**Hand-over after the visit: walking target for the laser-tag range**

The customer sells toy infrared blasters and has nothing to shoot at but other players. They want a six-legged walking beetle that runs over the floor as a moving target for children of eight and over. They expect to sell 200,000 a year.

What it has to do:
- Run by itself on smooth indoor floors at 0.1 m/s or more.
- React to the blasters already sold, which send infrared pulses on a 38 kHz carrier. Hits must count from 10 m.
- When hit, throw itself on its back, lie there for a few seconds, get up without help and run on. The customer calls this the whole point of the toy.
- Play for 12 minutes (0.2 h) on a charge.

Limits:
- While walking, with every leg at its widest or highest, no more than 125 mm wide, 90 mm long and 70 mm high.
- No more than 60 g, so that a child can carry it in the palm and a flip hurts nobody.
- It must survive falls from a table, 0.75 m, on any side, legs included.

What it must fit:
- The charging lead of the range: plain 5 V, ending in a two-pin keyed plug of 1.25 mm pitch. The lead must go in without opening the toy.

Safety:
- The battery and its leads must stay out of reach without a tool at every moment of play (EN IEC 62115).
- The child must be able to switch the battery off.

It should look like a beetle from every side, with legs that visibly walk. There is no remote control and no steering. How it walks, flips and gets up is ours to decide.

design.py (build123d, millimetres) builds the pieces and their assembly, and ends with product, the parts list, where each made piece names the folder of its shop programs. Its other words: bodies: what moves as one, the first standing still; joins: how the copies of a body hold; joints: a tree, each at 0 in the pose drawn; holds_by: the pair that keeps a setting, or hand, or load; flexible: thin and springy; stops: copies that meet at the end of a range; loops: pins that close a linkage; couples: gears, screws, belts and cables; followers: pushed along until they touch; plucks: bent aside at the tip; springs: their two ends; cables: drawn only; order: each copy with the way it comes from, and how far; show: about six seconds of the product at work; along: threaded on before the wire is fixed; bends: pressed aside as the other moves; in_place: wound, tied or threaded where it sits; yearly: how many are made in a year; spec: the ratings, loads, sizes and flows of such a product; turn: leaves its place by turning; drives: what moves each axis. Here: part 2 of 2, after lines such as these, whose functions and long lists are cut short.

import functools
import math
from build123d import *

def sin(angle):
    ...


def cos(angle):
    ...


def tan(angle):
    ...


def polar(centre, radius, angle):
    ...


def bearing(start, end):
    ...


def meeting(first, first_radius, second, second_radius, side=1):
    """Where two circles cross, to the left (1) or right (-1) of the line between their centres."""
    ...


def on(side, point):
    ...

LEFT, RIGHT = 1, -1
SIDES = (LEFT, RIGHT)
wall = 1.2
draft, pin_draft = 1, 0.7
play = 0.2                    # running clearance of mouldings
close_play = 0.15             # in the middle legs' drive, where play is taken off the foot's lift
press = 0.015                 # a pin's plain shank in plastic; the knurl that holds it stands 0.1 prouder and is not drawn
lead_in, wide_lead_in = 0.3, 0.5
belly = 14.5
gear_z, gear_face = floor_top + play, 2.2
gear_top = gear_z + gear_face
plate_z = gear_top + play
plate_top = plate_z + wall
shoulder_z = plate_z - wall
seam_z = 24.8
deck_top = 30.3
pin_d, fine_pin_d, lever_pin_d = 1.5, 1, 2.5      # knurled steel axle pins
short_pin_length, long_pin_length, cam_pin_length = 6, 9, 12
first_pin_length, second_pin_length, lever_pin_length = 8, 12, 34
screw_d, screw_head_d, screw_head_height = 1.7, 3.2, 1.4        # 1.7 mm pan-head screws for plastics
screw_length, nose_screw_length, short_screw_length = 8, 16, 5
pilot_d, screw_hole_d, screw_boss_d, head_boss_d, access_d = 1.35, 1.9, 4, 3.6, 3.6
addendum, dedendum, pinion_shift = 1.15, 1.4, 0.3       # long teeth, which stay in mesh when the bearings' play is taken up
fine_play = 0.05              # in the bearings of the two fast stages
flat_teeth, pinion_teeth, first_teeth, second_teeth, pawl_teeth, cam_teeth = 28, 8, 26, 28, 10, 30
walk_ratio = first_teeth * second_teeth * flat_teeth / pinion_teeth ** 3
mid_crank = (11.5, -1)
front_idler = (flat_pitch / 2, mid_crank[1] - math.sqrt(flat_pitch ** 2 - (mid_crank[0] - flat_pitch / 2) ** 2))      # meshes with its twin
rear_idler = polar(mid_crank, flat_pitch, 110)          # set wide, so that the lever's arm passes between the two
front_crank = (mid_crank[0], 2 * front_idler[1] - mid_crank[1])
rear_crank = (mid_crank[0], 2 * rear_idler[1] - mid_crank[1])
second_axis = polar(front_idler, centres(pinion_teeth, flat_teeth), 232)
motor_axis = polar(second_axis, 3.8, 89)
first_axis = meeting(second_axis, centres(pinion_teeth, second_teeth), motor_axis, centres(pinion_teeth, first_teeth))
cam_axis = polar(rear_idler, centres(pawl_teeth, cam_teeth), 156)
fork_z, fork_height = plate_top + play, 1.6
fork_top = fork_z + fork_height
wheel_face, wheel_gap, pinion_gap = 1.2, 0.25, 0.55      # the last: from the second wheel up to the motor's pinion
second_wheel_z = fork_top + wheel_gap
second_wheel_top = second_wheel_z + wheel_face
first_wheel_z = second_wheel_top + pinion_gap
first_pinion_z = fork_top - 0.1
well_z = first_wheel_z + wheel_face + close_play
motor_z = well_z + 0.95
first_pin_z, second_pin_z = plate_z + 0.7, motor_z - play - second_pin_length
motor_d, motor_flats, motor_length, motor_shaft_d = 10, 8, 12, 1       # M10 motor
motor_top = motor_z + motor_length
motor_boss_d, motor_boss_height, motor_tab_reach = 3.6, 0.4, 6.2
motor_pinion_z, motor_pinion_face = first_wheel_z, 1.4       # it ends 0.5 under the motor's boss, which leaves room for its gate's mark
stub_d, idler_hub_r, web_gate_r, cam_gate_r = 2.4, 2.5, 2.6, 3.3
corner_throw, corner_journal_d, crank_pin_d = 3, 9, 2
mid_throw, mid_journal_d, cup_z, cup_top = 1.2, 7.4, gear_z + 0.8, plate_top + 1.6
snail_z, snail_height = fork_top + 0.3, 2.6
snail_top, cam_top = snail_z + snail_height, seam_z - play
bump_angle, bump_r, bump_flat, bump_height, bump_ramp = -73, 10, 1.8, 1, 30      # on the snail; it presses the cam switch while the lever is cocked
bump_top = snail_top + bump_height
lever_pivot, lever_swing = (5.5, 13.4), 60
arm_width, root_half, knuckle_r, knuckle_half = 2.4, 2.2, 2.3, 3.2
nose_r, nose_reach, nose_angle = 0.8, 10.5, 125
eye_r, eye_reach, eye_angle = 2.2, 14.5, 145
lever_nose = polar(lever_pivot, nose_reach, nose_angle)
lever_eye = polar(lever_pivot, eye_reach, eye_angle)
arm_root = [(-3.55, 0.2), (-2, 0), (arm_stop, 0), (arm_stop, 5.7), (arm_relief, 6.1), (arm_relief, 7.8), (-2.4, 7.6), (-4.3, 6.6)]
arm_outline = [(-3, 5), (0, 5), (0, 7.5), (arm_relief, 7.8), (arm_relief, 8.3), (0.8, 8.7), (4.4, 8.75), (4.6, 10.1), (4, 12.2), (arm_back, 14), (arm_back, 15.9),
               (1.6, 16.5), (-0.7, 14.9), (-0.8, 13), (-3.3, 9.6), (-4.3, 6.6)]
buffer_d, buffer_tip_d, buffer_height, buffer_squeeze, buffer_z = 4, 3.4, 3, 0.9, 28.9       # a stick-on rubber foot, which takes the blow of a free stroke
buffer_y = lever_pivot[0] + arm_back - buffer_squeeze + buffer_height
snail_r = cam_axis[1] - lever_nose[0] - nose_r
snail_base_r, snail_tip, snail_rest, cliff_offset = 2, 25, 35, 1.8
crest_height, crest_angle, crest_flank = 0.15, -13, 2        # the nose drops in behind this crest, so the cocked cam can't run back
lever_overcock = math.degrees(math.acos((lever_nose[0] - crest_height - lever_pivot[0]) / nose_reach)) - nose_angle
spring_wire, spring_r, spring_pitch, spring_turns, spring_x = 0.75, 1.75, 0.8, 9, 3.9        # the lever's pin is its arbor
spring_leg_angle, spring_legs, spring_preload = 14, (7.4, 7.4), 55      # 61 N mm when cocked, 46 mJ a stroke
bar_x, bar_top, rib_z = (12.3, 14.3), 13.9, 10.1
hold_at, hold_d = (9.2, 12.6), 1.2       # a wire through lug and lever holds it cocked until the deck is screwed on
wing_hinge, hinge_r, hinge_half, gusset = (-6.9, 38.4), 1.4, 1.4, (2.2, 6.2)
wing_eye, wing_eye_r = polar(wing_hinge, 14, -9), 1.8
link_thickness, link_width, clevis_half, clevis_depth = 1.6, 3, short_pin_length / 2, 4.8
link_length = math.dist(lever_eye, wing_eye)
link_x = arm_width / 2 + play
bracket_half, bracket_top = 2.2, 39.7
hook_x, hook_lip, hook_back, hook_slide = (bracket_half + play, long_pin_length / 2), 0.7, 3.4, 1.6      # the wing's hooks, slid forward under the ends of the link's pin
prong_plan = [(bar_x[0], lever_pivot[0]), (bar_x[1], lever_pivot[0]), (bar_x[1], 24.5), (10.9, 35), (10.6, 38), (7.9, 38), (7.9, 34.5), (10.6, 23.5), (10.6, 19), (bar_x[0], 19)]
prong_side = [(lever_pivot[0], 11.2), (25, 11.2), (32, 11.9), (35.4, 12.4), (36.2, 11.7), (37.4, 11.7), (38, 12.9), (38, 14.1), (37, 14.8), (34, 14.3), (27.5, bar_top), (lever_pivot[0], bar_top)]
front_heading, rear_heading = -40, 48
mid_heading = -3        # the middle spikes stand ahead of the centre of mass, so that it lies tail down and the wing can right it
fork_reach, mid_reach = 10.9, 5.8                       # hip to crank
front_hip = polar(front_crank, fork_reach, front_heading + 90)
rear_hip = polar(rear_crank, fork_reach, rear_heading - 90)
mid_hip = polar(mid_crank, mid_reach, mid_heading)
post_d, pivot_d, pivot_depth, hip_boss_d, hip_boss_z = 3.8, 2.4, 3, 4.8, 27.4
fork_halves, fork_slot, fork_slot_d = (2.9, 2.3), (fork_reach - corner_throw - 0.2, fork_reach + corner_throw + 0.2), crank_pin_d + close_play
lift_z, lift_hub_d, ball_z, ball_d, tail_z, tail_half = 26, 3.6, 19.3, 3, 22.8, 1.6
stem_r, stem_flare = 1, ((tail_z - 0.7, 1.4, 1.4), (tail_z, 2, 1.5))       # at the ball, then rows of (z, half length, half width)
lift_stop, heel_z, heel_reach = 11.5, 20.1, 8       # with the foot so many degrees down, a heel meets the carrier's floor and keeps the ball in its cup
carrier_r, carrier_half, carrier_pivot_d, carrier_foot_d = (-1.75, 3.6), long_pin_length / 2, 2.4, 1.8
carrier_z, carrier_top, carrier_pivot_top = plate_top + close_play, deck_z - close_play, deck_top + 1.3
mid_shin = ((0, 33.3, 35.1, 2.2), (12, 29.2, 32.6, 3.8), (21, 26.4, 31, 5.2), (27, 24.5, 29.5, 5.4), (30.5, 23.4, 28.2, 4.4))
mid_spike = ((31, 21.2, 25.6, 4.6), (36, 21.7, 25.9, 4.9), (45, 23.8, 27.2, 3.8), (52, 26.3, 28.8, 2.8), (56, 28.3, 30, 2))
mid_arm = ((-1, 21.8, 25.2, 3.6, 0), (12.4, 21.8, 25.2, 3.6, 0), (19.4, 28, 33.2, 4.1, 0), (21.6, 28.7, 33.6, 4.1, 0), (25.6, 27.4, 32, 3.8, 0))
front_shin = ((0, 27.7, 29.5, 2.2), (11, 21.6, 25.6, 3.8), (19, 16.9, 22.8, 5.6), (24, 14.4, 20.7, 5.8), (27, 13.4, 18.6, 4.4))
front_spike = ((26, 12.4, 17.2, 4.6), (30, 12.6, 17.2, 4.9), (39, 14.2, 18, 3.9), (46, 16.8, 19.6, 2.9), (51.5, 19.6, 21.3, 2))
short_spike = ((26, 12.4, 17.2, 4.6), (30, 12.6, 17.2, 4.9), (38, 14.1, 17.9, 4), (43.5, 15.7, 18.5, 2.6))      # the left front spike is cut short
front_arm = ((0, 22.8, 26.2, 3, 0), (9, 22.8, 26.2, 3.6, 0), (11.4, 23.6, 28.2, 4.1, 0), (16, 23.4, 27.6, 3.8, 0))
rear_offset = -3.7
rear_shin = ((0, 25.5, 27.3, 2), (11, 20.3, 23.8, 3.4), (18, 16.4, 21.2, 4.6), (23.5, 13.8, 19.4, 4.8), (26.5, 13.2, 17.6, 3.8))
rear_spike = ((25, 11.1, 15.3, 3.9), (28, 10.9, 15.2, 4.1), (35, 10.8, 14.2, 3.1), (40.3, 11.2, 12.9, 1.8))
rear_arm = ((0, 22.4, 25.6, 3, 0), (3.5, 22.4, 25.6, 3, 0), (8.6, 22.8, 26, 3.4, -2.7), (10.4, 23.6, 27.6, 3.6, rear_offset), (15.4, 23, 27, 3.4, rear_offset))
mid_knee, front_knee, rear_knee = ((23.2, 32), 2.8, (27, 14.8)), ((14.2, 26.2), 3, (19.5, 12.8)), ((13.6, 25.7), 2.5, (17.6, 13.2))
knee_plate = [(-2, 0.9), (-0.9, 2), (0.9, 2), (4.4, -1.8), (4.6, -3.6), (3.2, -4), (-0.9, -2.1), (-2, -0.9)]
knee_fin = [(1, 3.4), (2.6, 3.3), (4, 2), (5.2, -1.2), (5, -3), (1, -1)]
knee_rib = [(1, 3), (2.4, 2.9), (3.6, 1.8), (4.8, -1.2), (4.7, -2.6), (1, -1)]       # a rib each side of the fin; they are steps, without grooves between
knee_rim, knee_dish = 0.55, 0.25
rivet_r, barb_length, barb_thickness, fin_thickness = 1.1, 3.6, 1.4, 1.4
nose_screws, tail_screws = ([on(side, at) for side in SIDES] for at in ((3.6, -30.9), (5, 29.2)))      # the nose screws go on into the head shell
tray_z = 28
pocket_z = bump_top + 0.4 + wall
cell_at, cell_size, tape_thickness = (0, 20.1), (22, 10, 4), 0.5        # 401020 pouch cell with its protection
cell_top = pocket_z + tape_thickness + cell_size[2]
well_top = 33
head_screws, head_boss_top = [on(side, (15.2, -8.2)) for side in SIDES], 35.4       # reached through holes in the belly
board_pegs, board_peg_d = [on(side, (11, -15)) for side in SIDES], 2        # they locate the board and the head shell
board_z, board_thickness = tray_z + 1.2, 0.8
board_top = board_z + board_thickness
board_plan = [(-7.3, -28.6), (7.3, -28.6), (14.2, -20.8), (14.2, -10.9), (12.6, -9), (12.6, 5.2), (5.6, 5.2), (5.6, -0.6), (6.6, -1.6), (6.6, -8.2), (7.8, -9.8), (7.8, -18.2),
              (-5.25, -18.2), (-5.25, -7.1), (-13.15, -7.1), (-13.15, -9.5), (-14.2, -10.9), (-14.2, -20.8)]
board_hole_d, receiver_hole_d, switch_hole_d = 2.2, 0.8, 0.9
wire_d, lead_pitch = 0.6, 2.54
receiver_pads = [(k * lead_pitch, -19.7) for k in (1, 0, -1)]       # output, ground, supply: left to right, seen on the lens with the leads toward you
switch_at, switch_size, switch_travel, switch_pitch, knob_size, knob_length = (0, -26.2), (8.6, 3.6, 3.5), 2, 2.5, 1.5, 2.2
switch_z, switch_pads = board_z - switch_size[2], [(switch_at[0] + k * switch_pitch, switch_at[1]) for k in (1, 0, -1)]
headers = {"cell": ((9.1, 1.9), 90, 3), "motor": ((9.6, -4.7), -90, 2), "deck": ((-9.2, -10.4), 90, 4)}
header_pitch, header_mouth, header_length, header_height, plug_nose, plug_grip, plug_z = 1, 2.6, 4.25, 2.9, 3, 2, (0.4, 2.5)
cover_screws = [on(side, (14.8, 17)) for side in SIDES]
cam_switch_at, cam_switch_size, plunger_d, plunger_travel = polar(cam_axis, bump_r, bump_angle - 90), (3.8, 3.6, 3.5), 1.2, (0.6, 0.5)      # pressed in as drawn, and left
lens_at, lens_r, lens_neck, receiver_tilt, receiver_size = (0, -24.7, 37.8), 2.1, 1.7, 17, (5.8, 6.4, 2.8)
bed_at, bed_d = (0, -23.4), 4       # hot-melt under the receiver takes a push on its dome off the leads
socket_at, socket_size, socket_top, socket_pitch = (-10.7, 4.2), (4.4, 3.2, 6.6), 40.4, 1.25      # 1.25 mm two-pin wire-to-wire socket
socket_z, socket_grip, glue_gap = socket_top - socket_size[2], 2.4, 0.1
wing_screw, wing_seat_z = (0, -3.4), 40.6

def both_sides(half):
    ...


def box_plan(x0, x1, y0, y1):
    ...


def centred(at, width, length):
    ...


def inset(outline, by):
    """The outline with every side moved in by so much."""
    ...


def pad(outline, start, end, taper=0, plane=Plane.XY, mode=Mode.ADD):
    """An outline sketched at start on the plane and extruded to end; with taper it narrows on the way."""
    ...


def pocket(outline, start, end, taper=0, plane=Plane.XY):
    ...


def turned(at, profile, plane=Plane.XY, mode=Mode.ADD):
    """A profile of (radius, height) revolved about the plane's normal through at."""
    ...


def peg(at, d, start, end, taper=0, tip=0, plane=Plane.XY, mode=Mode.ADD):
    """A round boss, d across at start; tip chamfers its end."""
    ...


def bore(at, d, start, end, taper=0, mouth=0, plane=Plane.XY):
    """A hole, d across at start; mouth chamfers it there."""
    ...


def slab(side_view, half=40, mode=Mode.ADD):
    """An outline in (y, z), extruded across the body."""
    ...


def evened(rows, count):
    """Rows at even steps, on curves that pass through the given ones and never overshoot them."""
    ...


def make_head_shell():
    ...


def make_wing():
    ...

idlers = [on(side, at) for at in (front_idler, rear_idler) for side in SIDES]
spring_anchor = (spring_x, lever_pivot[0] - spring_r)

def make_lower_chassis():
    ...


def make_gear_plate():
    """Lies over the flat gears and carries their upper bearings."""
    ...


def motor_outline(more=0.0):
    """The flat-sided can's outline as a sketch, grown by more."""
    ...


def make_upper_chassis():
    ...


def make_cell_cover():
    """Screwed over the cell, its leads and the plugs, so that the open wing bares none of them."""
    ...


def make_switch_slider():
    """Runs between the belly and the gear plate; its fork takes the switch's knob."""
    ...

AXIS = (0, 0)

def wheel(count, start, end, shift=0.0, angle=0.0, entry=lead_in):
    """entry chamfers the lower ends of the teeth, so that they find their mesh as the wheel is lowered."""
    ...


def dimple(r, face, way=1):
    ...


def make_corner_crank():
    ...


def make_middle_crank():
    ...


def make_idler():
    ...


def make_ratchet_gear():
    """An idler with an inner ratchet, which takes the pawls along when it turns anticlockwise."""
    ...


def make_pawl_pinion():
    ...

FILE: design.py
def make_cam_gear():
    """A snail on a gear. Turning clockwise it drops the lever, winds it up over a crest and holds it on the dwell, which lies on +x."""
    drop = snail_tip + math.degrees(math.asin(cliff_offset / snail_r))
    foot = drop - math.degrees(math.asin(cliff_offset / snail_base_r))
    start, end, lift = drop + snail_rest, 360 + crest_angle, snail_r + crest_height - snail_base_r
    rise = [polar(AXIS, snail_base_r + lift * (u - 0.45 * sin(360 * u) / math.tau), start + u * (end - start)) for u in (k / 18 for k in range(19))]
    with BuildPart() as cam:
        wheel(cam_teeth, fork_z, snail_z, angle=turn[cam_axis] - cam_angle)
        with BuildSketch(Plane.XY.offset(snail_z)):
            with BuildLine():
                Spline(*rise)
                Line(rise[-1], polar(AXIS, snail_r, end + crest_flank))
                ThreePointArc(*(polar(AXIS, snail_r, a) for a in (end + crest_flank, 0, snail_tip)))
                Line(polar(AXIS, snail_r, snail_tip), polar(AXIS, snail_base_r, foot))
                ThreePointArc(*(polar(AXIS, snail_base_r, a) for a in (foot, (foot + start) / 2, start)))
            make_face()
        extrude(amount=snail_height)
        with BuildSketch(Plane.XY.offset(snail_top)):          # cored out to an even wall
            with BuildLine():
                Spline(*(polar(AXIS, math.hypot(*p) - 1.5, bearing(AXIS, p)) for p in rise[7:]), polar(AXIS, snail_r - 1.5, 0), polar(AXIS, snail_r - 1.5, snail_tip - 9))
                Line(polar(AXIS, snail_r - 1.5, snail_tip - 9), polar(AXIS, 3, -45))
                ThreePointArc(*(polar(AXIS, 3, a) for a in (-45, -110, bearing(AXIS, rise[7]))))
                Line(polar(AXIS, 3, bearing(AXIS, rise[7])), polar(AXIS, math.hypot(*rise[7]) - 1.5, bearing(AXIS, rise[7])))
            make_face()
        extrude(amount=wall - snail_height, mode=Mode.SUBTRACT)
        half = bump_flat / 2 + bump_height / tan(bump_ramp)
        pad(both_sides([(0, snail_z), (half, snail_z), (half, snail_top), (bump_flat / 2, bump_top), (0, bump_top)]), bump_r - 1.2, bump_r + 0.3, plane=Plane.YZ.rotated((0, 0, bump_angle)))
        peg(AXIS, 3.6, snail_top, cam_top)
        bore(AXIS, pin_d + 0.1, fork_z, cam_top, mouth=0.15)
        dimple(cam_gate_r, fork_z, way=-1)
    return cam.part


def make_second_gear():
    with BuildPart() as gear:
        wheel(pinion_teeth, gear_z, second_wheel_z, pinion_shift)
        wheel(second_teeth, second_wheel_z, second_wheel_top, entry=0)
        bore(AXIS, fine_pin_d + fine_play, gear_z, second_wheel_top, mouth=0.1)
        dimple(web_gate_r, second_wheel_top)
    return gear.part


def make_first_gear():
    with BuildPart() as gear:
        wheel(pinion_teeth, first_pinion_z, first_wheel_z, pinion_shift)
        wheel(first_teeth, first_wheel_z, first_wheel_z + wheel_face, entry=0)
        bore(AXIS, fine_pin_d + fine_play, first_pinion_z, well_z, mouth=0.1)
        dimple(web_gate_r, first_wheel_z + wheel_face)
    return gear.part


def make_motor_pinion():
    with BuildPart() as pinion:
        wheel(pinion_teeth, motor_pinion_z, motor_pinion_z + motor_pinion_face, pinion_shift, entry=play)
        bore(AXIS, motor_shaft_d - press, motor_pinion_z + motor_pinion_face, motor_pinion_z, mouth=0.1)
    return pinion.part


# ================================================================ legs, each built on its hip's axis, reaching along +x
def blade(rows, t):
    """A tapering six-sided blade."""
    sections = []
    for z, inner, outer, thickness in evened(rows, 8):
        near, far = inner + 0.22 * (outer - inner), outer - 0.38 * (outer - inner)
        with BuildSketch(Plane.XY.offset(z)) as section:
            Polygon((inner, t), (near, t - thickness / 2), (far, t - thickness / 2), (outer, t), (far, t + thickness / 2), (near, t + thickness / 2), align=None)
        sections.append(section.sketch)
    solid = loft(sections, mode=Mode.PRIVATE)
    ends = solid.faces().sort_by(Axis.Z)
    add(solid.chamfer(0.35, None, min(ends[0], ends[-1], key=lambda face: face.area).edges()))


def limb(arm, shin, spike, knee, t=0.0, fin=True):
    """What shows of a leg: arm, shin, spike, barb, and the knee's dished plate, ribs and moulded rivet."""
    sections = []
    for r, bottom, top, thickness, across in arm:
        low, high = bottom + (top - bottom) / 4, top - (top - bottom) / 4
        with BuildSketch(Plane.YZ.offset(r)) as section:
            Polygon((across, bottom), (across + thickness / 2, low), (across + thickness / 2, high), (across, top), (across - thickness / 2, high), (across - thickness / 2, low), align=None)
        sections.append(section.sketch)
    loft(sections, ruled=True)
    blade(shin, t)
    blade(spike, t)
    (r, z), half, (barb_r, barb_z) = knee
    size, face = half / mid_knee[1], Plane((0, t, 0), (1, 0, 0), (0, -1, 0))
    for way in (1, -1):
        plate = [(r + size * u, z + size * v) for u, v in knee_plate]
        pad(plate, 0, way * half, 6, face)
        pocket(inset(plate, knee_rim), way * half, way * (half - knee_dish), plane=face)
        turned((r, z), [(0, way * (half - 0.3)), (rivet_r, way * (half - 0.3)), (rivet_r * 0.9, way * (half + 0.3)), (rivet_r * 0.5, way * (half + 0.6)), (0, way * (half + 0.7))], face)
    if fin:
        pad([(r + u, z + v) for u, v in knee_fin], -fin_thickness / 2, fin_thickness / 2, plane=face)
        pad([(r + u, z + v) for u, v in knee_rib], -fin_thickness, fin_thickness, plane=face)
    pad([(barb_r, barb_z), (barb_r, barb_z - 0.6), (barb_r + 3.3, barb_z - barb_length), (barb_r + 3, barb_z - 0.6)], -barb_thickness / 2, barb_thickness / 2, plane=face)


def slot_room(way, top=fork_top):
    """The slot in which a corner crank's pin runs."""
    with BuildPart() as room:
        with BuildSketch(Plane.XY.offset(fork_z)):
            with Locations((0, way * sum(fork_slot) / 2)):
                SlotCenterToCenter(fork_slot[1] - fork_slot[0], fork_slot_d, rotation=90)
        extrude(amount=top - fork_z)
    return room.part


def corner_leg(arm, shin, spike, knee, way, t=0.0, fin=True):
    """A leg on an upright post; the fork for its crank pin points along way * y."""
    with BuildPart() as leg:
        limb(arm, shin, spike, knee, t, fin)
        peg(AXIS, post_d, fork_z, hip_boss_z - play)
        peg(AXIS, pivot_d, fork_z, plate_top - pivot_depth, tip=lead_in)
        peg(AXIS, pivot_d, hip_boss_z - play, deck_top + lead_in, tip=wide_lead_in)
        # the fork: a tapering bar with a closed slot
        (root, tip), end, lean = fork_halves, fork_slot[1], tan(0.55)
        outline = both_sides([(0, 0), (root, 0), *(polar((0, end), tip, angle) for angle in (0, 26, 52, 77))])
        loft([Face(Wire.make_polygon([(x, way * y, level + up * y * lean) for x, y in outline])) for level, up in ((fork_z, 1), (fork_top, -1))], ruled=True)
        add(slot_room(way), mode=Mode.SUBTRACT)
    return leg.part


def make_front_left_leg():
    return corner_leg(front_arm, front_shin, short_spike, front_knee, -1)


def make_front_right_leg():
    return mirror(corner_leg(front_arm, front_shin, front_spike, front_knee, -1), Plane.XZ)


@functools.cache
def make_rear_left_leg():
    return corner_leg(rear_arm, rear_shin, rear_spike, rear_knee, 1, rear_offset, fin=False)


def make_rear_right_leg():
    return mirror(make_rear_left_leg(), Plane.XZ)


mid_crank_angle = mid_heading + 270 + 90 / flat_teeth       # the left one's; a quarter tooth on, so that both balls lie alike
ball_reach = math.dist(mid_hip, polar(mid_crank, mid_throw, mid_crank_angle))


def make_middle_leg():
    """The same on both sides. It rocks on a pin, and the ball under its tail runs in the crank's cup."""
    hub_half = carrier_half - wall - play
    with BuildPart() as leg:
        limb(mid_arm, mid_shin, mid_spike, mid_knee)
        for way in (1, -1):
            peg((0, lift_z), lift_hub_d, 0, way * hub_half, draft, plane=Plane.XZ)
        # the tail, its stem and its ball; the stem's inner side is upright, which clears the cup's rim when the foot is raised
        back = -ball_reach - tail_half
        pad([(0.5, tail_z), (0.5, lift_z), (-1.5, lift_z), (back, tail_z + 1.4), (back, tail_z)], -tail_half, tail_half, plane=Plane.XZ)
        sections = []
        for z, along, over in ((ball_z, stem_r, stem_r), *stem_flare):
            with BuildSketch(Plane.XY.offset(z)) as section:
                with Locations((along - stem_r - ball_reach, 0)):
                    Ellipse(along, over)
            sections.append(section.sketch)
        loft(sections, ruled=True)
        with Locations((-ball_reach, 0, ball_z)):
            Sphere(ball_d / 2)
        # the heel: its face lies flat on the edge of the carrier's floor at the stop, and its back runs out into the arm
        pivot, edge = (0, lift_z), [(-carrier_r[0], z) for z in (tail_z, heel_z)]
        face = [polar(pivot, math.dist(pivot, p), bearing(pivot, p) + lift_stop) for p in edge]
        pad([*face, (heel_reach, tail_z)], -tail_half, tail_half, plane=Plane.XZ)
        bore((0, lift_z), pin_d + 0.1, -hub_half, hub_half, mouth=0.15, plane=Plane.XZ)
    return leg.part


def make_carrier():
    """The frame at a middle hip: it turns between the gear plate and the deck, and the leg rocks in it."""
    inner, outer = carrier_r
    with BuildPart() as carrier:
        for end in carrier_r:
            pad(box_plan(-carrier_half, carrier_half, carrier_z, carrier_top), 0, end, 0.6, Plane.YZ)
            pocket(box_plan(wall - carrier_half, carrier_half - wall, carrier_z + wall, carrier_top - 1), 0, end, -0.6, Plane.YZ)
        pocket(box_plan(wall - carrier_half - 0.04, carrier_half - wall + 0.04, plate_z, tail_z), -inner, outer, plane=Plane.YZ)
        peg(AXIS, carrier_pivot_d, carrier_top - 0.1, carrier_pivot_top, tip=wide_lead_in)
        bore(AXIS, carrier_foot_d + close_play, carrier_z, tail_z, mouth=play)
        bore((0, lift_z), pin_d - press, -carrier_half, carrier_half, mouth=0.15, plane=Plane.XZ)
    return carrier.part


# ================================================================ flip parts, built where they stand, cocked
def cocked(point):
    """A point of the lever's arm, given from the pivot as it stands when it has struck."""
    return polar(lever_pivot, math.hypot(*point), bearing(AXIS, point) + lever_swing)


spring_exit = polar(lever_pivot, spring_r, 270 + spring_leg_angle)
spring_seat = [polar(polar(spring_exit, reach, spring_leg_angle), spring_wire / 2, spring_leg_angle - 90) for reach in (4, 8)]
spring_wrap = 360 * spring_turns + 90 + spring_leg_angle
spring_end_x = spring_x + spring_pitch * spring_wrap / 360
cross_top = bar_top - 0.1
cross_plate = [(10.3, cross_top), (21, cross_top), (21, 11.3), (17, 10.5), (10.3, 10.5)]


def make_flip_lever():
    y, z = lever_pivot
    with BuildPart() as lever:
        for side in SIDES:
            pad([on(side, p) for p in prong_plan], 10, 17)
        slab(prong_side, mode=Mode.INTERSECT)
        for x0, x1 in (bar_x, (-bar_x[1], -bar_x[0]), (-knuckle_half, knuckle_half)):
            peg(lever_pivot, 2 * knuckle_r, x0, x1, plane=Plane.YZ)
        # cross plate with a groove for the spring's leg, rib and arm
        slab(cross_plate, bar_x[0] + 0.5)
        pocket([*spring_seat, (spring_seat[1][0], belly), (spring_seat[0][0], belly)], spring_end_x - 1, bar_x[0], plane=Plane.YZ)
        slab([(y - 2, z - 0.5), (y - 2, rib_z + 0.3), (y - 1.4, rib_z), (12, rib_z), (16, 10.6), (16, cross_top), (y, cross_top)], knuckle_half)
        slab([cocked(p) for p in arm_root], root_half)
        slab([cocked(p) for p in arm_outline], arm_width / 2)
        peg(lever_nose, 2 * nose_r, -arm_width / 2, arm_width / 2, plane=Plane.YZ)
        peg(lever_eye, 2 * eye_r, -arm_width / 2, arm_width / 2, plane=Plane.YZ)
        bore(lever_eye, pin_d + play, arm_width / 2, -arm_width / 2, mouth=0.15, plane=Plane.YZ)
        bore(lever_pivot, lever_pin_d + close_play, bar_x[1], -bar_x[1], mouth=lead_in, plane=Plane.YZ)
        for side in SIDES:
            bore(hold_at, hold_d, side * bar_x[1], side * bar_x[0], plane=Plane.YZ)
    return lever.part


def make_flip_spring():
    """Torsion spring round the lever's pin: one leg stands in the gear plate, the other bears on the lever."""
    start, end = Vector(spring_x, spring_anchor[1], lever_pivot[1]), Vector(spring_end_x, *spring_exit)
    with BuildPart() as spring:
        with BuildLine() as coil:
            add(Helix(spring_pitch, spring_end_x - spring_x, spring_r, mode=Mode.PRIVATE).moved(Plane((spring_x, *lever_pivot), (0, -1, 0), (1, 0, 0)).location))
        turns = coil.edge()
        with BuildSketch(Plane(start, z_dir=turns % 0)):
            Circle(spring_wire / 2)
        sweep(path=turns, is_frenet=True)
        for at, way, length in ((start, Vector(0, 0, 1), spring_legs[0]), (end, Vector(0, cos(spring_leg_angle), sin(spring_leg_angle)), spring_legs[1])):
            with BuildSketch(Plane(at - way * 0.2, z_dir=way)):
                Circle(spring_wire / 2 - 0.002)
            extrude(amount=length + 0.2)
    return spring.part


def make_wing_link():
    """Built along +y from its clevis, which is pinned to the lever's eye."""
    with BuildPart() as link:
        with BuildSketch(Plane.YZ):
            Rectangle(link_length, link_width, align=(Align.MIN, Align.CENTER))
            with Locations(AXIS, (link_length, 0)):
                Circle(wing_eye_r)
            with Locations((link_length, 0)):
                Circle((pin_d + play) / 2, mode=Mode.SUBTRACT)
        extrude(amount=clevis_half, both=True)
        pad(both_sides([(0, clevis_depth), (link_x, clevis_depth), (link_x, -3), (clevis_half, -3), (clevis_half, clevis_depth + 0.8), (link_thickness / 2, 9),
                        (link_thickness / 2, 24), (0, 24)]), -3, 3, mode=Mode.INTERSECT)
        bore(AXIS, pin_d - press, clevis_half, -clevis_half, mouth=0.15, plane=Plane.YZ)
    return link.part


def make_wing_bracket():
    """The wing is screwed to it; it turns on the deck's lugs and takes the link between its cheeks."""
    (hinge_y, hinge_z), (eye_y, eye_z) = wing_hinge, wing_eye
    gap, web_z = link_thickness / 2 + play, bracket_top - wall
    with BuildPart() as bracket:
        slab([(wing_screw[1], bracket_top), (eye_y + wing_eye_r, bracket_top), (eye_y + wing_eye_r, eye_z), (eye_y - wing_eye_r, eye_z), (eye_y - 5, 37), (wing_screw[1], 37)], bracket_half)
        pad(both_sides([(0, -4), (1.7, -4), (bracket_half, 2), (bracket_half, 16), (0, 16)]), 30, 41, mode=Mode.INTERSECT)
        peg(wing_eye, 2 * wing_eye_r, -bracket_half, bracket_half, plane=Plane.YZ)
        pocket(box_plan(-gap, gap, 1, 16), 30, web_z)
        peg(wing_screw, screw_boss_d, bracket_top, wing_seat_z - short_screw_length - 0.1, 0.6)
        slab([(hinge_y, bracket_top), (wing_screw[1], bracket_top), (wing_screw[1], 37), (hinge_y, 37.1)], hinge_half)
        peg(wing_hinge, 2 * hinge_r, -hinge_half, hinge_half, plane=Plane.YZ)
        bore(wing_screw, pilot_d, bracket_top, 30, mouth=0.15)
        bore(wing_hinge, fine_pin_d + 0.1, -hinge_half, hinge_half, plane=Plane.YZ)
        bore(wing_eye, pin_d - press, bracket_half, -bracket_half, mouth=0.15, plane=Plane.YZ)
    return bracket.part


# ================================================================ board and bought parts
def make_board():
    with BuildPart() as board:
        with BuildSketch() as outline:
            Polygon(*board_plan, align=None)
            fillet(outline.vertices(), 0.6)
            with Locations(*board_pegs):
                Circle(board_hole_d / 2, mode=Mode.SUBTRACT)
            with Locations(*receiver_pads):
                Circle(receiver_hole_d / 2, mode=Mode.SUBTRACT)
            with Locations(*switch_pads):
                Circle(switch_hole_d / 2, mode=Mode.SUBTRACT)
        extrude(amount=board_thickness)
    return board.part


def make_motor():
    with BuildPart() as motor:
        extrude(motor_outline(), amount=motor_length)
        peg(AXIS, motor_boss_d, 0, -motor_boss_height)
        peg(AXIS, motor_boss_d, motor_length, motor_length + motor_boss_height)
        pad(centred(AXIS, 2 * motor_tab_reach, 1.2), motor_length - 1.3, motor_length - 1)      # solder tabs
        bore(AXIS, motor_shaft_d + 0.06, -motor_boss_height, motor_length - 1.9)
    return motor.part


def make_motor_shaft():
    with BuildPart() as shaft:
        peg(AXIS, motor_shaft_d, motor_length - 2, motor_pinion_z - motor_z, tip=0.1)
    return shaft.part


def make_cell():
    with BuildPart() as cell:
        Box(*cell_size, align=(Align.CENTER, Align.CENTER, Align.MIN))
        fillet(cell.edges().filter_by(Axis.X), 1)
    return cell.part


def make_cell_tape():
    with BuildPart() as tape:
        pad(centred(AXIS, cell_size[0] - 4, cell_size[1] - 2), 0, tape_thickness)
    return tape.part


def make_switch():
    with BuildPart() as switch:
        pad(centred(AXIS, *switch_size[:2]), 0, switch_size[2])
        pocket(centred(AXIS, knob_size + switch_travel, knob_size + 0.1), 0, 0.4)
        pocket(centred(AXIS, knob_size + switch_travel + 3.2, 2.7), 0.4, 2.5)
        for k in (-1, 0, 1):
            pad(centred((k * switch_pitch, 0), 0.6, 0.4), switch_size[2], switch_size[2] + board_thickness + 0.8)
    return switch.part


def make_switch_knob():
    with BuildPart() as knob:
        pad(centred(AXIS, knob_size, knob_size), -knob_length, 0.45)
        pad(centred(AXIS, knob_size + 3, 2.6), 0.45, 2.45)
    return knob.part


def make_cam_switch():
    width, length, height = cam_switch_size
    with BuildPart() as switch:
        pad(centred(AXIS, width, length), 0, height)
        bore(AXIS, plunger_d + 0.1, 0, 0.6)
        bore(AXIS, plunger_d + 0.9, 0.6, 1.2 + sum(plunger_travel))
    return switch.part

def make_cam_switch_plunger():
    """Built in the switch, pressed in by the snail's bump."""
    tip, collar = bump_top - pocket_z + plunger_d / 2, 0.6 + plunger_travel[0]
    with BuildPart() as plunger:
        peg(AXIS, plunger_d, tip, collar)
        peg(AXIS, plunger_d + 0.8, collar, collar + 0.6)
        with Locations((0, 0, tip)):
            Sphere(plunger_d / 2)
    return plunger.part


def make_buffer():
    with BuildPart() as buffer:
        turned(AXIS, [(0, 0), (buffer_d / 2, 0), (buffer_tip_d / 2, -buffer_height), (0, -buffer_height)])
    return buffer.part


def plug_section(ways):
    """Keyed by its two upper corners."""
    half, (low, high) = (ways + 1) * header_pitch / 2, plug_z
    return both_sides([(0, low), (half, low), (half, high - 0.6), (half - 0.5, high - 0.6), (half - 0.5, high), (0, high)])


def make_header(ways):
    """Built on the board's face, with its mouth toward +x."""
    back, half = header_mouth - header_length, (ways + 2) * header_pitch / 2
    with BuildPart() as header:
        pad(box_plan(back, header_mouth, -half, half), 0, header_height)
        pocket(inset(plug_section(ways), press), header_mouth, header_mouth - plug_nose, plane=Plane.YZ)
        for k in range(ways):
            pad(centred((back - 0.35, (k - (ways - 1) / 2) * header_pitch), 0.7, 0.2), 0, 0.3)
    return header.part


def make_plug(ways):
    with BuildPart() as plug:
        pad(plug_section(ways), header_mouth, header_mouth - plug_nose, plane=Plane.YZ)
        pad(centred((header_mouth + plug_grip / 2, 0), plug_grip, (ways + 1) * header_pitch), plug_z[0], header_height)
    return plug.part


def make_socket():
    width, length, height = socket_size
    with BuildPart() as socket:
        pad(centred(AXIS, width, length), 0, height)
        pocket(centred(AXIS, width - 1, length - 1), height - 3.2, height)
        pocket(centred((0, length / 2), 2, 1.2), height - 2.2, height)         # key slot
        for way in (1, -1):
            peg((way * socket_pitch / 2, -0.3), 0.35, height - 3.2, height - 0.8)
    return socket.part


def make_receiver():
    """Built round the centre of its lens; the leads are bent down into the board."""
    width, length, height = receiver_size
    tilted = Plane.XY.rotated((receiver_tilt, 0, 0))
    with BuildPart() as receiver:
        Sphere(lens_r)
        peg(AXIS, 2 * lens_r - 0.01, 0, -lens_neck, plane=tilted)
        pad(centred((0, 0.2), width, length), -lens_neck, -lens_neck - height, plane=tilted)
        root = tilted.from_local_coords((0, length / 2, -3.2))
        y, foot = receiver_pads[0][1] - lens_at[1], board_z - 0.7 - lens_at[2]
        for x, _ in receiver_pads:
            pad([(root.Y, root.Z + 0.2), (y + 0.2, root.Z + 0.4), (y + 0.2, foot), (y - 0.2, foot), (y - 0.2, root.Z - 0.1), (root.Y, root.Z - 0.2)], x - 0.25, x + 0.25, plane=Plane.YZ)
    return receiver.part


def make_receiver_bed():
    """A dab of hot-melt that fills the gap from the board to the receiver's back; built round the centre of the lens."""
    back = Plane.XY.rotated((receiver_tilt, 0, 0)).offset(-lens_neck - receiver_size[2])
    with BuildPart() as bed:
        peg((bed_at[0] - lens_at[0], bed_at[1] - lens_at[1]), bed_d, board_top - lens_at[2], 0)
        split(bisect_by=back, keep=Keep.BOTTOM)
    return bed.part


def make_pin(d, length):
    with BuildPart() as pin:
        Cylinder(d / 2, length, align=(Align.CENTER, Align.CENTER, Align.MIN))
        chamfer(pin.edges().filter_by(GeomType.CIRCLE), d / 10)
    return pin.part


def make_screw(length):
    r, head_r = screw_d / 2, screw_head_d / 2
    with BuildPart() as screw:
        turned(AXIS, [(0, -length), (0.15, -length), (r, 1.36 - length), (r, 0), (head_r, 0), (head_r, 0.8), (1.1, screw_head_height), (0, screw_head_height)])
        for size in ((1.9, 0.45), (0.45, 1.9)):
            pocket(centred(AXIS, *size), screw_head_height, 0.6)
    return screw.part


def meshed(driver, angle, count, follower, follower_count, near=0.0):
    """The angle closest to near at which the follower's teeth fall between the driver's."""
    line, step = bearing(driver, follower), 360 / follower_count
    exact = line + 180 - (180 - (line - angle) * count) / follower_count
    return exact + step * round((near - exact) / step)


def facing(side, angle):
    return angle if side == LEFT else 180 - angle


turn = {mid_crank: mid_crank_angle}
for driver, follower, near in ((mid_crank, front_idler, 0), (mid_crank, rear_idler, 0),
                               (front_idler, front_crank, front_heading + 180), (rear_idler, rear_crank, rear_heading),
                               (front_idler, on(RIGHT, front_idler), 0),
                               (on(RIGHT, front_idler), on(RIGHT, front_crank), facing(RIGHT, front_heading)),
                               (on(RIGHT, front_idler), on(RIGHT, mid_crank), facing(RIGHT, mid_heading + 87)),
                               (on(RIGHT, mid_crank), on(RIGHT, rear_idler), 0),
                               (on(RIGHT, rear_idler), on(RIGHT, rear_crank), facing(RIGHT, rear_heading + 180))):
    turn[follower] = meshed(driver, turn[driver], flat_teeth, follower, flat_teeth, near)
turn[second_axis] = meshed(front_idler, turn[front_idler], flat_teeth, second_axis, pinion_teeth)
turn[first_axis] = meshed(second_axis, turn[second_axis], second_teeth, first_axis, pinion_teeth)
turn[motor_axis] = meshed(first_axis, turn[first_axis], first_teeth, motor_axis, pinion_teeth)
cam_angle = -90
turn[cam_axis] = meshed(rear_idler, turn[rear_idler], pawl_teeth, cam_axis, cam_teeth, cam_angle)


def crank_pin(side, crank, throw):
    return polar(on(side, crank), throw, turn[on(side, crank)])


def fork_way(side, hip, crank):
    return bearing(on(side, hip), crank_pin(side, crank, corner_throw))


def mid_way(side):
    return bearing(crank_pin(side, mid_crank, mid_throw), on(side, mid_hip))


def upright(at, z=0.0, angle=0.0):
    return Location((*at, z), (0, 0, angle))


def geared(at):
    return upright(at, 0, turn[at])


def across(at, length):
    return Location((-length / 2, *at), (0, 90, 0))


if __name__ == "__main__":
    corner_crank, middle_crank, idler, middle_leg, carrier = make_corner_crank(), make_middle_crank(), make_idler(), make_middle_leg(), make_carrier()
    short_pin, long_pin, fine_pin = make_pin(pin_d, short_pin_length), make_pin(pin_d, long_pin_length), make_pin(fine_pin_d, first_pin_length)
    screw, nose_screw, short_screw, here = make_screw(screw_length), make_screw(nose_screw_length), make_screw(short_screw_length), Location()
    sockets = {name: upright(at, board_top, way) for name, (at, way, _) in headers.items()}
    mid_places = [upright(on(side, mid_hip), 0, mid_way(side)) for side in SIDES]
    assembly = Compound(children=[
        here * make_lower_chassis(),  # Lower chassis-1
        here * make_gear_plate(),  # Gear plate-1
        here * make_upper_chassis(),  # Upper chassis-1
        here * make_cell_cover(),  # Cell cover-1
        here * make_head_shell(),  # Head shell-1
        here * make_wing(),  # Wing-1
        here * make_wing_bracket(),  # Wing bracket-1
        Location((0, *lever_eye), (bearing(lever_eye, wing_eye), 0, 0)) * make_wing_link(),  # Wing link-1
        here * make_flip_lever(),  # Flip lever-1
        here * make_flip_spring(),  # Flip spring-1
        Location((0, buffer_y, buffer_z), (-90, 0, 0)) * make_buffer(),  # Buffer-1
        upright(front_hip, 0, fork_way(LEFT, front_hip, front_crank) + 90) * make_front_left_leg(),  # Front left leg-1
        upright(on(RIGHT, front_hip), 0, fork_way(RIGHT, front_hip, front_crank) - 90) * make_front_right_leg(),  # Front right leg-1
        upright(rear_hip, 0, fork_way(LEFT, rear_hip, rear_crank) - 90) * make_rear_left_leg(),  # Rear left leg-1
        upright(on(RIGHT, rear_hip), 0, fork_way(RIGHT, rear_hip, rear_crank) + 90) * make_rear_right_leg(),  # Rear right leg-1
        *[place * middle_leg for place in mid_places],  # Middle leg
        *[place * carrier for place in mid_places],  # Carrier
        *[geared(on(side, at)) * corner_crank for at in (front_crank, rear_crank) for side in SIDES],  # Corner crank
        *[geared(on(side, mid_crank)) * middle_crank for side in SIDES],  # Middle crank
        *[geared(at) * idler for at in idlers if at != rear_idler],  # Idler
        geared(rear_idler) * make_ratchet_gear(),  # Ratchet gear-1
        geared(rear_idler) * make_pawl_pinion(),  # Pawl pinion-1
        upright(cam_axis, 0, cam_angle) * make_cam_gear(),  # Cam gear-1
        geared(second_axis) * make_second_gear(),  # Second gear-1
        geared(first_axis) * make_first_gear(),  # First gear-1
        geared(motor_axis) * make_motor_pinion(),  # Motor pinion-1
        upright(motor_axis, motor_z) * make_motor(),  # Motor-1
        upright(motor_axis, motor_z) * make_motor_shaft(),  # Motor shaft-1
        upright(AXIS, board_z) * make_board(),  # Board-1
        Location(lens_at) * make_receiver(),  # Receiver-1
        Location(lens_at) * make_receiver_bed(),  # Receiver bed-1
        upright(cell_at, pocket_z) * make_cell_tape(),  # Cell tape-1
        upright(cell_at, pocket_z + tape_thickness) * make_cell(),  # Cell-1
        upright(switch_at, switch_z) * make_switch(),  # Switch-1
        upright((switch_at[0] + switch_travel / 2, switch_at[1]), switch_z) * make_switch_knob(),  # Switch knob-1
        upright((switch_at[0] + switch_travel / 2, switch_at[1])) * make_switch_slider(),  # Switch slider-1
        upright(cam_switch_at, pocket_z) * make_cam_switch(),  # Cam switch-1
        upright(cam_switch_at, pocket_z) * make_cam_switch_plunger(),  # Cam switch plunger-1
        upright(socket_at, socket_z) * make_socket(),  # Charging socket-1
        sockets["motor"] * make_header(2),  # Two-way header-1
        sockets["motor"] * make_plug(2),  # Two-way plug-1
        sockets["cell"] * make_header(3),  # Three-way header-1
        sockets["cell"] * make_plug(3),  # Three-way plug-1
        sockets["deck"] * make_header(4),  # Four-way header-1
        sockets["deck"] * make_plug(4),  # Four-way plug-1
        *[upright(at, belly) * short_pin for at in idlers],  # Short pin
        across(lever_eye, short_pin_length) * short_pin,  # Short pin-5
        *[place * Location((0, long_pin_length / 2, lift_z), (90, 0, 0)) * long_pin for place in mid_places],  # Long pin
        across(wing_eye, long_pin_length) * long_pin,  # Long pin-3
        upright(cam_axis, belly) * make_pin(pin_d, cam_pin_length),  # Cam pin-1
        upright(first_axis, first_pin_z) * fine_pin,  # First gear pin-1
        across(wing_hinge, first_pin_length) * fine_pin,  # Hinge pin-1
        upright(second_axis, second_pin_z) * make_pin(fine_pin_d, second_pin_length),  # Second gear pin-1
        across(lever_pivot, lever_pin_length) * make_pin(lever_pin_d, lever_pin_length),  # Lever pin-1
        *[Location((*at, shoulder_z), (180, 0, 0)) * nose_screw for at in nose_screws],  # Nose screw
        *[Location((*at, shoulder_z), (180, 0, 0)) * screw for at in tail_screws],  # Screw
        *[Location((*at, tray_z - wall), (180, 0, 0)) * screw for at in head_screws],  # Screw
        *[upright(at, deck_top + wall) * short_screw for at in cover_screws],  # Cover screw
        upright(wing_screw, wing_seat_z, 20) * short_screw,  # Wing screw-1
    ])


# ================================================================ the product
UP, DOWN, BACK, FORWARD, RIGHTWARD, LEFTWARD = (0, 0, 1), (0, 0, -1), (0, 1, 0), (0, -1, 0), (-1, 0, 0), (1, 0, 0)
BLUE, RED, WHITE, BLACK = "#0cc8ee plastic", "#c8281e plastic", "#eeeae0 plastic", "black plastic"
SMOKE = "#26211d translucent plastic"
ACETAL = "acetal (POM)"
MOTOR, SWITCH = "M10 brushed motor 3.7 V 0.5 W with varistor ring and knurled shaft, 15000 rpm loaded, 1 mN m and 0.8 A stalled", "SS12D00 slide switch 0.5 A 50 V"
DETECTOR = "plunger detector switch 3.8 x 3.6 x 3.5, 5 V 10 mA, 0.3 N"
motor_rpm, motor_rated, motor_stall, stage_yield = 15000, 0.0003, 0.001, 0.88       # N m
side_name = {LEFT: "left", RIGHT: "right"}
number = {LEFT: 1, RIGHT: 2}
corners = [(f"{side_name[side]} {end}", side, hip, crank, f"{end.title()} {side_name[side]} leg-1", f"Corner crank-{first + number[side]}")
           for end, hip, crank, first in (("front", front_hip, front_crank, 0), ("rear", rear_hip, rear_crank, 2)) for side in SIDES]
# every wheel: its body and joint, its copy and its axis
wheels = {"walk": ("Middle crank-1", mid_crank), "right middle crank": ("Middle crank-2", on(RIGHT, mid_crank)),
          **{f"{name} crank": (copy, on(side, crank)) for name, side, _, crank, _, copy in corners},
          "left front idler": ("Idler-1", front_idler), "right front idler": ("Idler-2", on(RIGHT, front_idler)),
          "ratchet": ("Ratchet gear-1", rear_idler), "right rear idler": ("Idler-3", on(RIGHT, rear_idler)),
          "second gear": ("Second gear-1", second_axis), "first gear": ("First gear-1", first_axis), "rotor": ("Motor pinion-1", motor_axis),
          "pawls": ("Pawl pinion-1", rear_idler), "flip": ("Cam gear-1", cam_axis)}
meshes = [("left front idler", "walk", -1), ("ratchet", "walk", -1), ("left front crank", "left front idler", -1), ("left rear crank", "ratchet", -1),
          ("right front idler", "left front idler", -1), ("right front crank", "right front idler", -1), ("right middle crank", "right front idler", -1),
          ("right rear idler", "right middle crank", -1), ("right rear crank", "right rear idler", -1),
          ("second gear", "left front idler", -flat_teeth / pinion_teeth), ("first gear", "second gear", -second_teeth / pinion_teeth),
          ("rotor", "first gear", -first_teeth / pinion_teeth), ("pawls", "flip", -cam_teeth / pawl_teeth)]


def hinge(name, carried_by, at, axis=UP, **more):
    return {"name": name, "type": "hinge", "on": carried_by, "moves": name, "at": at, "axis": axis, **more}


def swing(now, middle, throw, reach):
    """A hip's range from where it stands."""
    off, half = (now - middle + 180) % 360 - 180, math.degrees(math.asin(throw / reach))
    return [-half - off, half - off]


def drive(joint, ratio, stages):
    gain = ratio * stage_yield ** stages
    return {"joint": joint, "by": ["Motor-1", "Motor shaft-1"], "rated": round(motor_rated * gain, 4), "peak": round(motor_stall * gain, 4),
            "speed": round(6 * motor_rpm / ratio)}


wire_z = board_top + sum(plug_z) / 2


def wire(colour, *stations):
    return {"d": wire_d, "finish": f"{colour} plastic", "through": [["frame", at, way] for at, way in stations]}


def plugged(name, place):
    """Where a wire leaves a plug; places count from the beetle's right."""
    (x, y), way, ways = headers[name]
    return (x + (place - (ways - 1) / 2) * header_pitch, y + (header_mouth + plug_grip) * sin(way), wire_z), BACK if way > 0 else FORWARD


def motor_tab(side):
    return (motor_axis[0] + side * (motor_tab_reach - 0.4), motor_axis[1], motor_top - 1.3)


def moulded(name, material, finish):
    return {name: {"folder": name.lower().replace(" ", "_"), "material": material, "finish": finish}}


def knurled_pin(name, d, length):
    return {name: {"bought": f"steel axle pin {d} x {length}, knurled at one end", "material": "steel", "finish": "steel", "grams": round(0.00617 * d * d * length, 2)}}


def put(*copies, way=UP, travel=30):
    return {"put": list(copies), "from": way, "travel": travel}


def mid_axis(side):
    return (-sin(mid_way(side)), cos(mid_way(side)), 0)


ball_arm = math.hypot(ball_reach, lift_z - ball_z)
lift_range = [math.degrees(math.asin((mid_reach + way * mid_throw) / ball_arm) - math.asin(ball_reach / ball_arm)) for way in (-1, 1)]
# The lever is the snail's follower: the spring keeps its nose on the cam. Its lift is given as rows of (cam's angle, lever's angle)
snail_drop = -39
snail_lift = ((-50, -lever_swing), (-120, -51), (-165, -40.5), (-240, -19), (-285, -8), (-344, lever_overcock), (-351, lever_overcock), (-360, 0))
show_turns, winding_rate = 3, 130


def linkage(lever):
    """How far the wing has opened, and the link has turned on it, at an angle of the lever."""
    eye = polar(lever_pivot, eye_reach, eye_angle + lever)
    pin = meeting(wing_hinge, math.dist(wing_hinge, wing_eye), eye, link_length)
    opened = bearing(wing_hinge, pin) - bearing(wing_hinge, wing_eye)
    return opened, bearing(eye, pin) - bearing(lever_eye, wing_eye) - opened


wing_range, link_range = ([min(angles), max(angles)] for angles in zip(*(linkage(angle) for angle in (*range(-lever_swing, 1), lever_overcock))))


def reversing(start, cam, lever):
    """The motor runs backward: the legs and, through the ratchet, the cam."""
    return {"move": {"walk": 360 * show_turns + cam * cam_teeth / pawl_teeth, "flip": cam, "lever": lever}, "seconds": round((start - cam) / winding_rate, 2), "steady": True}


def slipped_on(side, slant=30, path=((-7.4, -4.8), (-20, 0))):
    """The carrier goes over the leg's ball and tail aslant."""
    return {"put": [f"Carrier-{number[side]}"], "turn": {"at": (*on(side, mid_hip), carrier_z + 0.35), "axis": mid_axis(side), "angle": -slant},
            "path": [(*polar(AXIS, r, mid_way(side)), z) for r, z in path]}


product = {
    "name": "Walking beetle laser-tag target",
    "yearly": 200000,
    "pieces": {
        **moulded("Head shell", "ABS", BLUE), **moulded("Wing", "ABS", BLUE),
        **moulded("Lower chassis", "ABS", SMOKE), **moulded("Upper chassis", "ABS", SMOKE), **moulded("Gear plate", "ABS", SMOKE),
        **moulded("Cell cover", "ABS", BLACK), **moulded("Switch slider", ACETAL, BLACK),
        **moulded("Front left leg", "PC", SMOKE), **moulded("Front right leg", "PC", SMOKE), **moulded("Middle leg", "PC", SMOKE),
        **moulded("Rear left leg", "PC", SMOKE), **moulded("Rear right leg", "PC", SMOKE),
        **moulded("Carrier", ACETAL, BLACK), **moulded("Flip lever", "PC", SMOKE),
        **moulded("Corner crank", ACETAL, RED), **moulded("Middle crank", ACETAL, RED), **moulded("Idler", "PA6", RED), **moulded("Ratchet gear", ACETAL, RED),
        **moulded("Pawl pinion", "PA6", WHITE), **moulded("Cam gear", ACETAL, WHITE), **moulded("Second gear", ACETAL, WHITE),
        **moulded("First gear", "PA6", WHITE), **moulded("Motor pinion", ACETAL, WHITE),
        **moulded("Wing link", ACETAL, BLACK), **moulded("Wing bracket", ACETAL, BLACK),
        "Flip spring": {"folder": "flip_spring", "material": "spring steel", "finish": "steel", "flexible": True},
        "Board": {"folder": "board", "material": "FR4", "finish": "green"},
        "Motor": {"bought": MOTOR, "finish": "zinc steel", "material": "steel", "grams": 4},
        "Motor shaft": {"bought": MOTOR, "finish": "steel", "material": "steel", "grams": 0.08},
        "Cell": {"bought": "401020 lithium-polymer cell 3.7 V 50 mAh 20C, with protection circuit and a PTC thermistor in series", "finish": "aluminium", "grams": 1.7},
        "Cell tape": {"bought": "double-sided foam tape 18 x 8 x 0.5", "finish": "white plastic", "material": "foam", "grams": 0.02},
        "Switch": {"bought": SWITCH, "finish": "zinc steel", "grams": 0.25},
        "Switch knob": {"bought": SWITCH, "finish": "black plastic", "grams": 0.05},
        "Cam switch": {"bought": DETECTOR, "finish": "black plastic", "grams": 0.08},
        "Cam switch plunger": {"bought": DETECTOR, "finish": "white plastic", "grams": 0.01},
        **{f"{word}-way {part}": {"bought": f"JST SH {ways}-pin 1 mm keyed connector, {part} with tinned contacts, 1 A", "finish": "white plastic", "grams": 0.02 * ways}
           for word, ways in (("Two", 2), ("Three", 3), ("Four", 4)) for part in ("header", "plug")},
        "Buffer": {"bought": "FOOT 4x3"},
        "Charging socket": {"bought": "two-pin 1.25 mm keyed socket 1 A", "finish": "white plastic", "material": "PA6", "grams": 0.1},
        "Receiver": {"bought": "VS838 infrared receiver 38 kHz 2.7 to 5.5 V", "finish": "black plastic", "grams": 0.3},
        "Receiver bed": {"bought": "hot-melt glue for electronics, EVA resin, softening at 85 C", "finish": "white plastic", "material": "TPE", "grams": 0.04},
        **knurled_pin("Short pin", pin_d, short_pin_length), **knurled_pin("Long pin", pin_d, long_pin_length), **knurled_pin("Cam pin", pin_d, cam_pin_length),
        **knurled_pin("Hinge pin", fine_pin_d, first_pin_length), **knurled_pin("Lever pin", lever_pin_d, lever_pin_length),
        **knurled_pin("First gear pin", fine_pin_d, first_pin_length), **knurled_pin("Second gear pin", fine_pin_d, second_pin_length),
        "Screw": {"bought": "TAPPING 1.7x8"}, "Nose screw": {"bought": "TAPPING 1.7x16"}, "Wing screw": {"bought": "TAPPING 1.7x5"}, "Cover screw": {"bought": "TAPPING 1.7x5"},
    },
    "bodies": {
        "frame": ["Lower chassis-1"],
        **{name: [copy] for name, (copy, _) in wheels.items()},
        "rotor": ["Motor pinion-1", "Motor shaft-1"],
        **{f"{name} swing": [leg] for name, _, _, _, leg, _ in corners},
        **{f"{side_name[side]} middle swing": [f"Carrier-{number[side]}", f"Long pin-{number[side]}"] for side in SIDES},
        **{f"{side_name[side]} middle lift": [f"Middle leg-{number[side]}"] for side in SIDES},
        "lever": ["Flip lever-1"], "link": ["Wing link-1", "Short pin-5"], "wing": ["Wing-1", "Wing bracket-1", "Wing screw-1", "Long pin-3"],
        "switch": ["Switch knob-1", "Switch slider-1"], "cam switch": ["Cam switch plunger-1"],
    },
    "joins": [
        *[[pin, "Lower chassis-1", "press"] for pin in ("Short pin-1", "Short pin-2", "Short pin-3", "Short pin-4", "Cam pin-1", "Second gear pin-1", "Lever pin-1")],
        ["Gear plate-1", "Lower chassis-1", "press"], ["First gear pin-1", "Gear plate-1", "press"],
        ["Hinge pin-1", "Upper chassis-1", "press"], ["Short pin-5", "Wing link-1", "press"], ["Long pin-3", "Wing bracket-1", "press"],
        *[[f"Long pin-{k}", f"Carrier-{k}", "press"] for k in (1, 2)], ["Motor pinion-1", "Motor shaft-1", "press"],
        *[[copy, "Upper chassis-1", "glue"] for copy in ("Charging socket-1", "Cam switch-1", "Buffer-1", "Cell tape-1")], ["Cell-1", "Cell tape-1", "glue"],
        *[["Receiver bed-1", copy, "glue"] for copy in ("Board-1", "Receiver-1")],
        *[[copy, "Board-1", "solder"] for copy in ("Receiver-1", "Switch-1", "Two-way header-1", "Three-way header-1", "Four-way header-1")],
        *[[f"{kind} plug-1", f"{kind} header-1", "press"] for kind in ("Two-way", "Three-way", "Four-way")],
    ],
    "joints": [
        *[hinge(name, "frame", (*at, gear_top)) for name, (_, at) in wheels.items() if name != "flip"],
        hinge("flip", "frame", (*cam_axis, gear_top), after={"lever": lever_overcock}),
        *[hinge(f"{name} swing", "frame", (*on(side, hip), seam_z),
                range=swing(fork_way(side, hip, crank), bearing(on(side, hip), on(side, crank)), corner_throw, fork_reach)) for name, side, hip, crank, _, _ in corners],
        *[hinge(f"{side_name[side]} middle swing", "frame", (*on(side, mid_hip), deck_top),
                range=swing(mid_way(side), facing(side, mid_heading), mid_throw, mid_reach)) for side in SIDES],
        *[hinge(f"{side_name[side]} middle lift", f"{side_name[side]} middle swing", (*on(side, mid_hip), lift_z), mid_axis(side), range=lift_range,
                lifted=True) for side in SIDES],       # a middle foot that presses down lifts its side off the floor
        hinge("lever", "frame", (0, *lever_pivot), LEFTWARD, range=[-lever_swing, lever_overcock], lifted=True,       # its stroke throws the beetle off the floor
              after={"flip": snail_drop}, holds_by=["Flip lever-1", "Cam gear-1"]),
        hinge("wing", "frame", (0, *wing_hinge), LEFTWARD, range=wing_range),
        hinge("link", "wing", (0, *wing_eye), LEFTWARD, range=link_range),
        {"name": "switch", "type": "slide", "on": "frame", "moves": "switch", "at": (*switch_at, switch_z), "axis": RIGHTWARD, "range": [0, switch_travel],
         "holds_by": ["Switch knob-1", "Switch-1"]},
        {"name": "cam switch", "type": "slide", "on": "frame", "moves": "cam switch", "at": (*cam_switch_at, pocket_z), "axis": UP, "range": [-plunger_travel[0], plunger_travel[1]]},
    ],
    "followers": [{"joint": "cam switch", "between": ["Cam switch plunger-1", "Cam gear-1"], "toward": -1}],
    "couples": [{"follows": follower, "drive": driver, "ratio": ratio, "between": [wheels[follower][0], wheels[driver][0]]} for follower, driver, ratio in meshes],
    "loops": [
        *[{"between": [f"{name} swing", f"{name} crank"], "type": "slot", "at": (*crank_pin(side, crank, corner_throw), fork_z + fork_height / 2), "axis": UP,
           "along": (*polar(AXIS, 1, fork_way(side, hip, crank)), 0)} for name, side, hip, crank, _, _ in corners],
        *[{"between": [crank, f"{side_name[side]} middle lift"], "type": "slot", "at": (*crank_pin(side, mid_crank, mid_throw), ball_z), "axis": mid_axis(side), "along": UP}
          for side, crank in ((LEFT, "walk"), (RIGHT, "right middle crank"))],
        {"between": ["link", "lever"], "at": (0, *lever_eye), "axis": LEFTWARD},
    ],
    "stops": [{"joint": "lever", "at": -lever_swing, "between": ["Flip lever-1", "Gear plate-1"]}],
    "bends": [["Buffer-1", "Flip lever-1"]],
    "plucks": [["Pawl pinion-1", "Ratchet gear-1"]],
    "springs": [{"copy": "Flip spring-1", "from": ["frame", (*spring_anchor, lever_pivot[1] + spring_legs[0])],
                 "to": ["lever", (spring_end_x, *polar(spring_exit, spring_legs[1], spring_leg_angle))]}],
    # The one motor drives both. Forward it only walks, and the pawls click over the ratchet; reversed, the ratchet takes pawls and cam along.
    "drives": [drive("walk", walk_ratio, 4)],
    # Supply: one rail, 3.7 V from the cell, 0.2 A running. A stall takes 0.8 A for the tenth of a second until the controller cuts it.
    # The slide switch, soldered to the board, cuts the whole rail and is the only stop.
    # Motor: a 1 A bridge of four transistors on the board; red and blue wires to a two-way plug. The cell's sag tells the controller of a stall.
    # Cam switch: two yellow wires to the four-way plug. The controller reverses until it opens and closes again, then brakes; if it is open at power-on, it winds up first.
    # Receiver: soldered to the board, fed through 100 ohms, read by the controller.
    # Tilt switch: on the board. If a stroke has not turned the beetle over or back, the controller runs the legs to rock it and strikes again, five times at most.
    # Cell: red and black wires to the outer ways of a three-way plug. Charging socket: 5 V from the loose USB lead, red and black wires to the four-way plug, then a 4.2 V 50 mA charger on the board.
    "cables": [
        *[wire(colour, plugged("deck", place), ((x, socket_at[1] - 2.6, wire_z), BACK), ((x, socket_at[1], socket_z), UP))
          for colour, place, x in (("red", 0, socket_at[0] - socket_pitch / 2), ("black", 1, socket_at[0] + socket_pitch / 2))],
        *[wire("yellow", plugged("deck", place), ((lane, 1, z), BACK), ((lane, 6, wire_z + 1), BACK),
               ((x + 1.2, cam_switch_at[1] - 0.9, wire_z + 1), (-0.6, 0.8, 0)), ((x, cam_switch_at[1] + 1, deck_top), DOWN))
          for place, lane, z, x in ((2, -6.9, wire_z + 0.8, cam_switch_at[0] - 0.7), (3, -6.25, wire_z, cam_switch_at[0] + 0.7))],
        *[wire(colour, plugged("cell", place), ((x, 11.2, wire_z - 0.3), BACK), ((x + 1.6, cell_at[1] - cell_size[1] / 2 + 0.2, cell_top - 0.6), BACK))
          for colour, place, x in (("black", 0, 7.2), ("red", 2, 8.2))],
        wire("red", plugged("motor", 0), ((8.3, -12, well_top), (-0.4, -0.5, 1)), (motor_tab(LEFT), UP)),
        wire("blue", plugged("motor", 1), ((8.6, -13.4, well_top - 0.6), (-0.5, -1, 0.4)), ((6, -17, well_top + 0.8), (-1, -0.6, 0.1)), ((-1.5, -17.6, well_top + 1), RIGHTWARD),
             ((-4.7, -15, well_top + 1), BACK), (motor_tab(RIGHT), UP)),
    ],
    # Gears, cam and forks go in greased. The lower chassis lies in a nest whose six pins stand in the timing holes and set the cranks' phase.
    # The pressed-on gear plate lets it be turned over for the spring and the lever; the lever is then cocked, and a wire in the holding holes keeps it so.
    # The nest also has a socket for each foot, which holds the legs upright until the deck is on; the wire is drawn when that is screwed down.
    "order": [
        put("Lower chassis-1"),
        put("Short pin-1", "Short pin-2", "Short pin-3", "Short pin-4", "Cam pin-1", "Second gear pin-1"), put("Switch slider-1"),
        put("Corner crank-1", "Corner crank-2", "Corner crank-3", "Corner crank-4", "Middle crank-1", "Middle crank-2"),
        put("Idler-1", "Idler-3", "Ratchet gear-1"), put("Idler-2"), put("Pawl pinion-1"),
        put("Gear plate-1"), put("First gear pin-1"),
        put("Flip spring-1", way=DOWN), {**put("Flip lever-1", way=DOWN), "turn": {"at": (0, *lever_pivot), "axis": LEFTWARD, "angle": -25}},
        put("Lever pin-1", way=LEFTWARD, travel=45),
        put("Front left leg-1", "Front right leg-1", "Rear left leg-1", "Rear right leg-1"), put("Cam gear-1"),
        put("Wing link-1"), put("Short pin-5", way=LEFTWARD), put("Second gear-1"), put("First gear-1"),
        *[step for side in SIDES for step in (
            {"group": f"{side_name[side]} middle", "steps": [put(f"Middle leg-{number[side]}"), slipped_on(side), put(f"Long pin-{number[side]}", way=mid_axis(side))]},
            put(f"@{side_name[side]} middle"))],
        {"group": "deck", "steps": [
            put("Upper chassis-1"), put("Motor-1", "Motor shaft-1"), put("Motor pinion-1", way=DOWN), {"put": ["Buffer-1"], "path": [(0, -2, 0), (0, 0, 30)]},
            put("Charging socket-1"), put("Cam switch-1", "Cam switch plunger-1"), put("Wing bracket-1"), put("Hinge pin-1", way=LEFTWARD)]},
        put("@deck"), put("Screw-1", "Screw-2", way=DOWN), put("Long pin-3", way=LEFTWARD),
        {"group": "board", "steps": [put("Board-1"), put("Two-way header-1", "Three-way header-1", "Four-way header-1", "Receiver-1"), put("Switch-1", "Switch knob-1", way=DOWN),
                                     {"put": ["Receiver bed-1"], "in_place": "poured"}]},
        put("@board"), put("Cell tape-1"), put("Cell-1"),
        *[{"put": [copy], "path": [(0, way * (plug_nose + 0.2), 0), (0, 0, 30)]} for copy, way in (("Two-way plug-1", -1), ("Four-way plug-1", 1), ("Three-way plug-1", 1))],
        put("Cell cover-1"), put("Cover screw-1", "Cover screw-2"),
        put("Head shell-1"), put("Nose screw-1", "Nose screw-2", "Screw-3", "Screw-4", way=DOWN),
        {"put": ["Wing-1"], "path": [(0, hook_slide, 0), (0, 0, 30)]}, put("Wing screw-1"),
    ],
    "show": [{"move": {"walk": 360 * show_turns}, "seconds": 2.4, "steady": True},
             reversing(0, snail_drop, 0), {"move": {"lever": -lever_swing}, "seconds": 0.2},
             *[reversing(start, *row) for start, row in zip((snail_drop, *(cam for cam, _ in snail_lift)), snail_lift)],
             {"move": {"walk": 360}, "seconds": 0.8, "steady": True}],
    "spec": {"grams": 48, "volts": 3.7, "run_hours": 0.2,
             "work": [{"drive": "walk", "by": "motor", "out": "left middle lift", "travel": 20, "newtons": 8, "rated": 7.2}]},
}
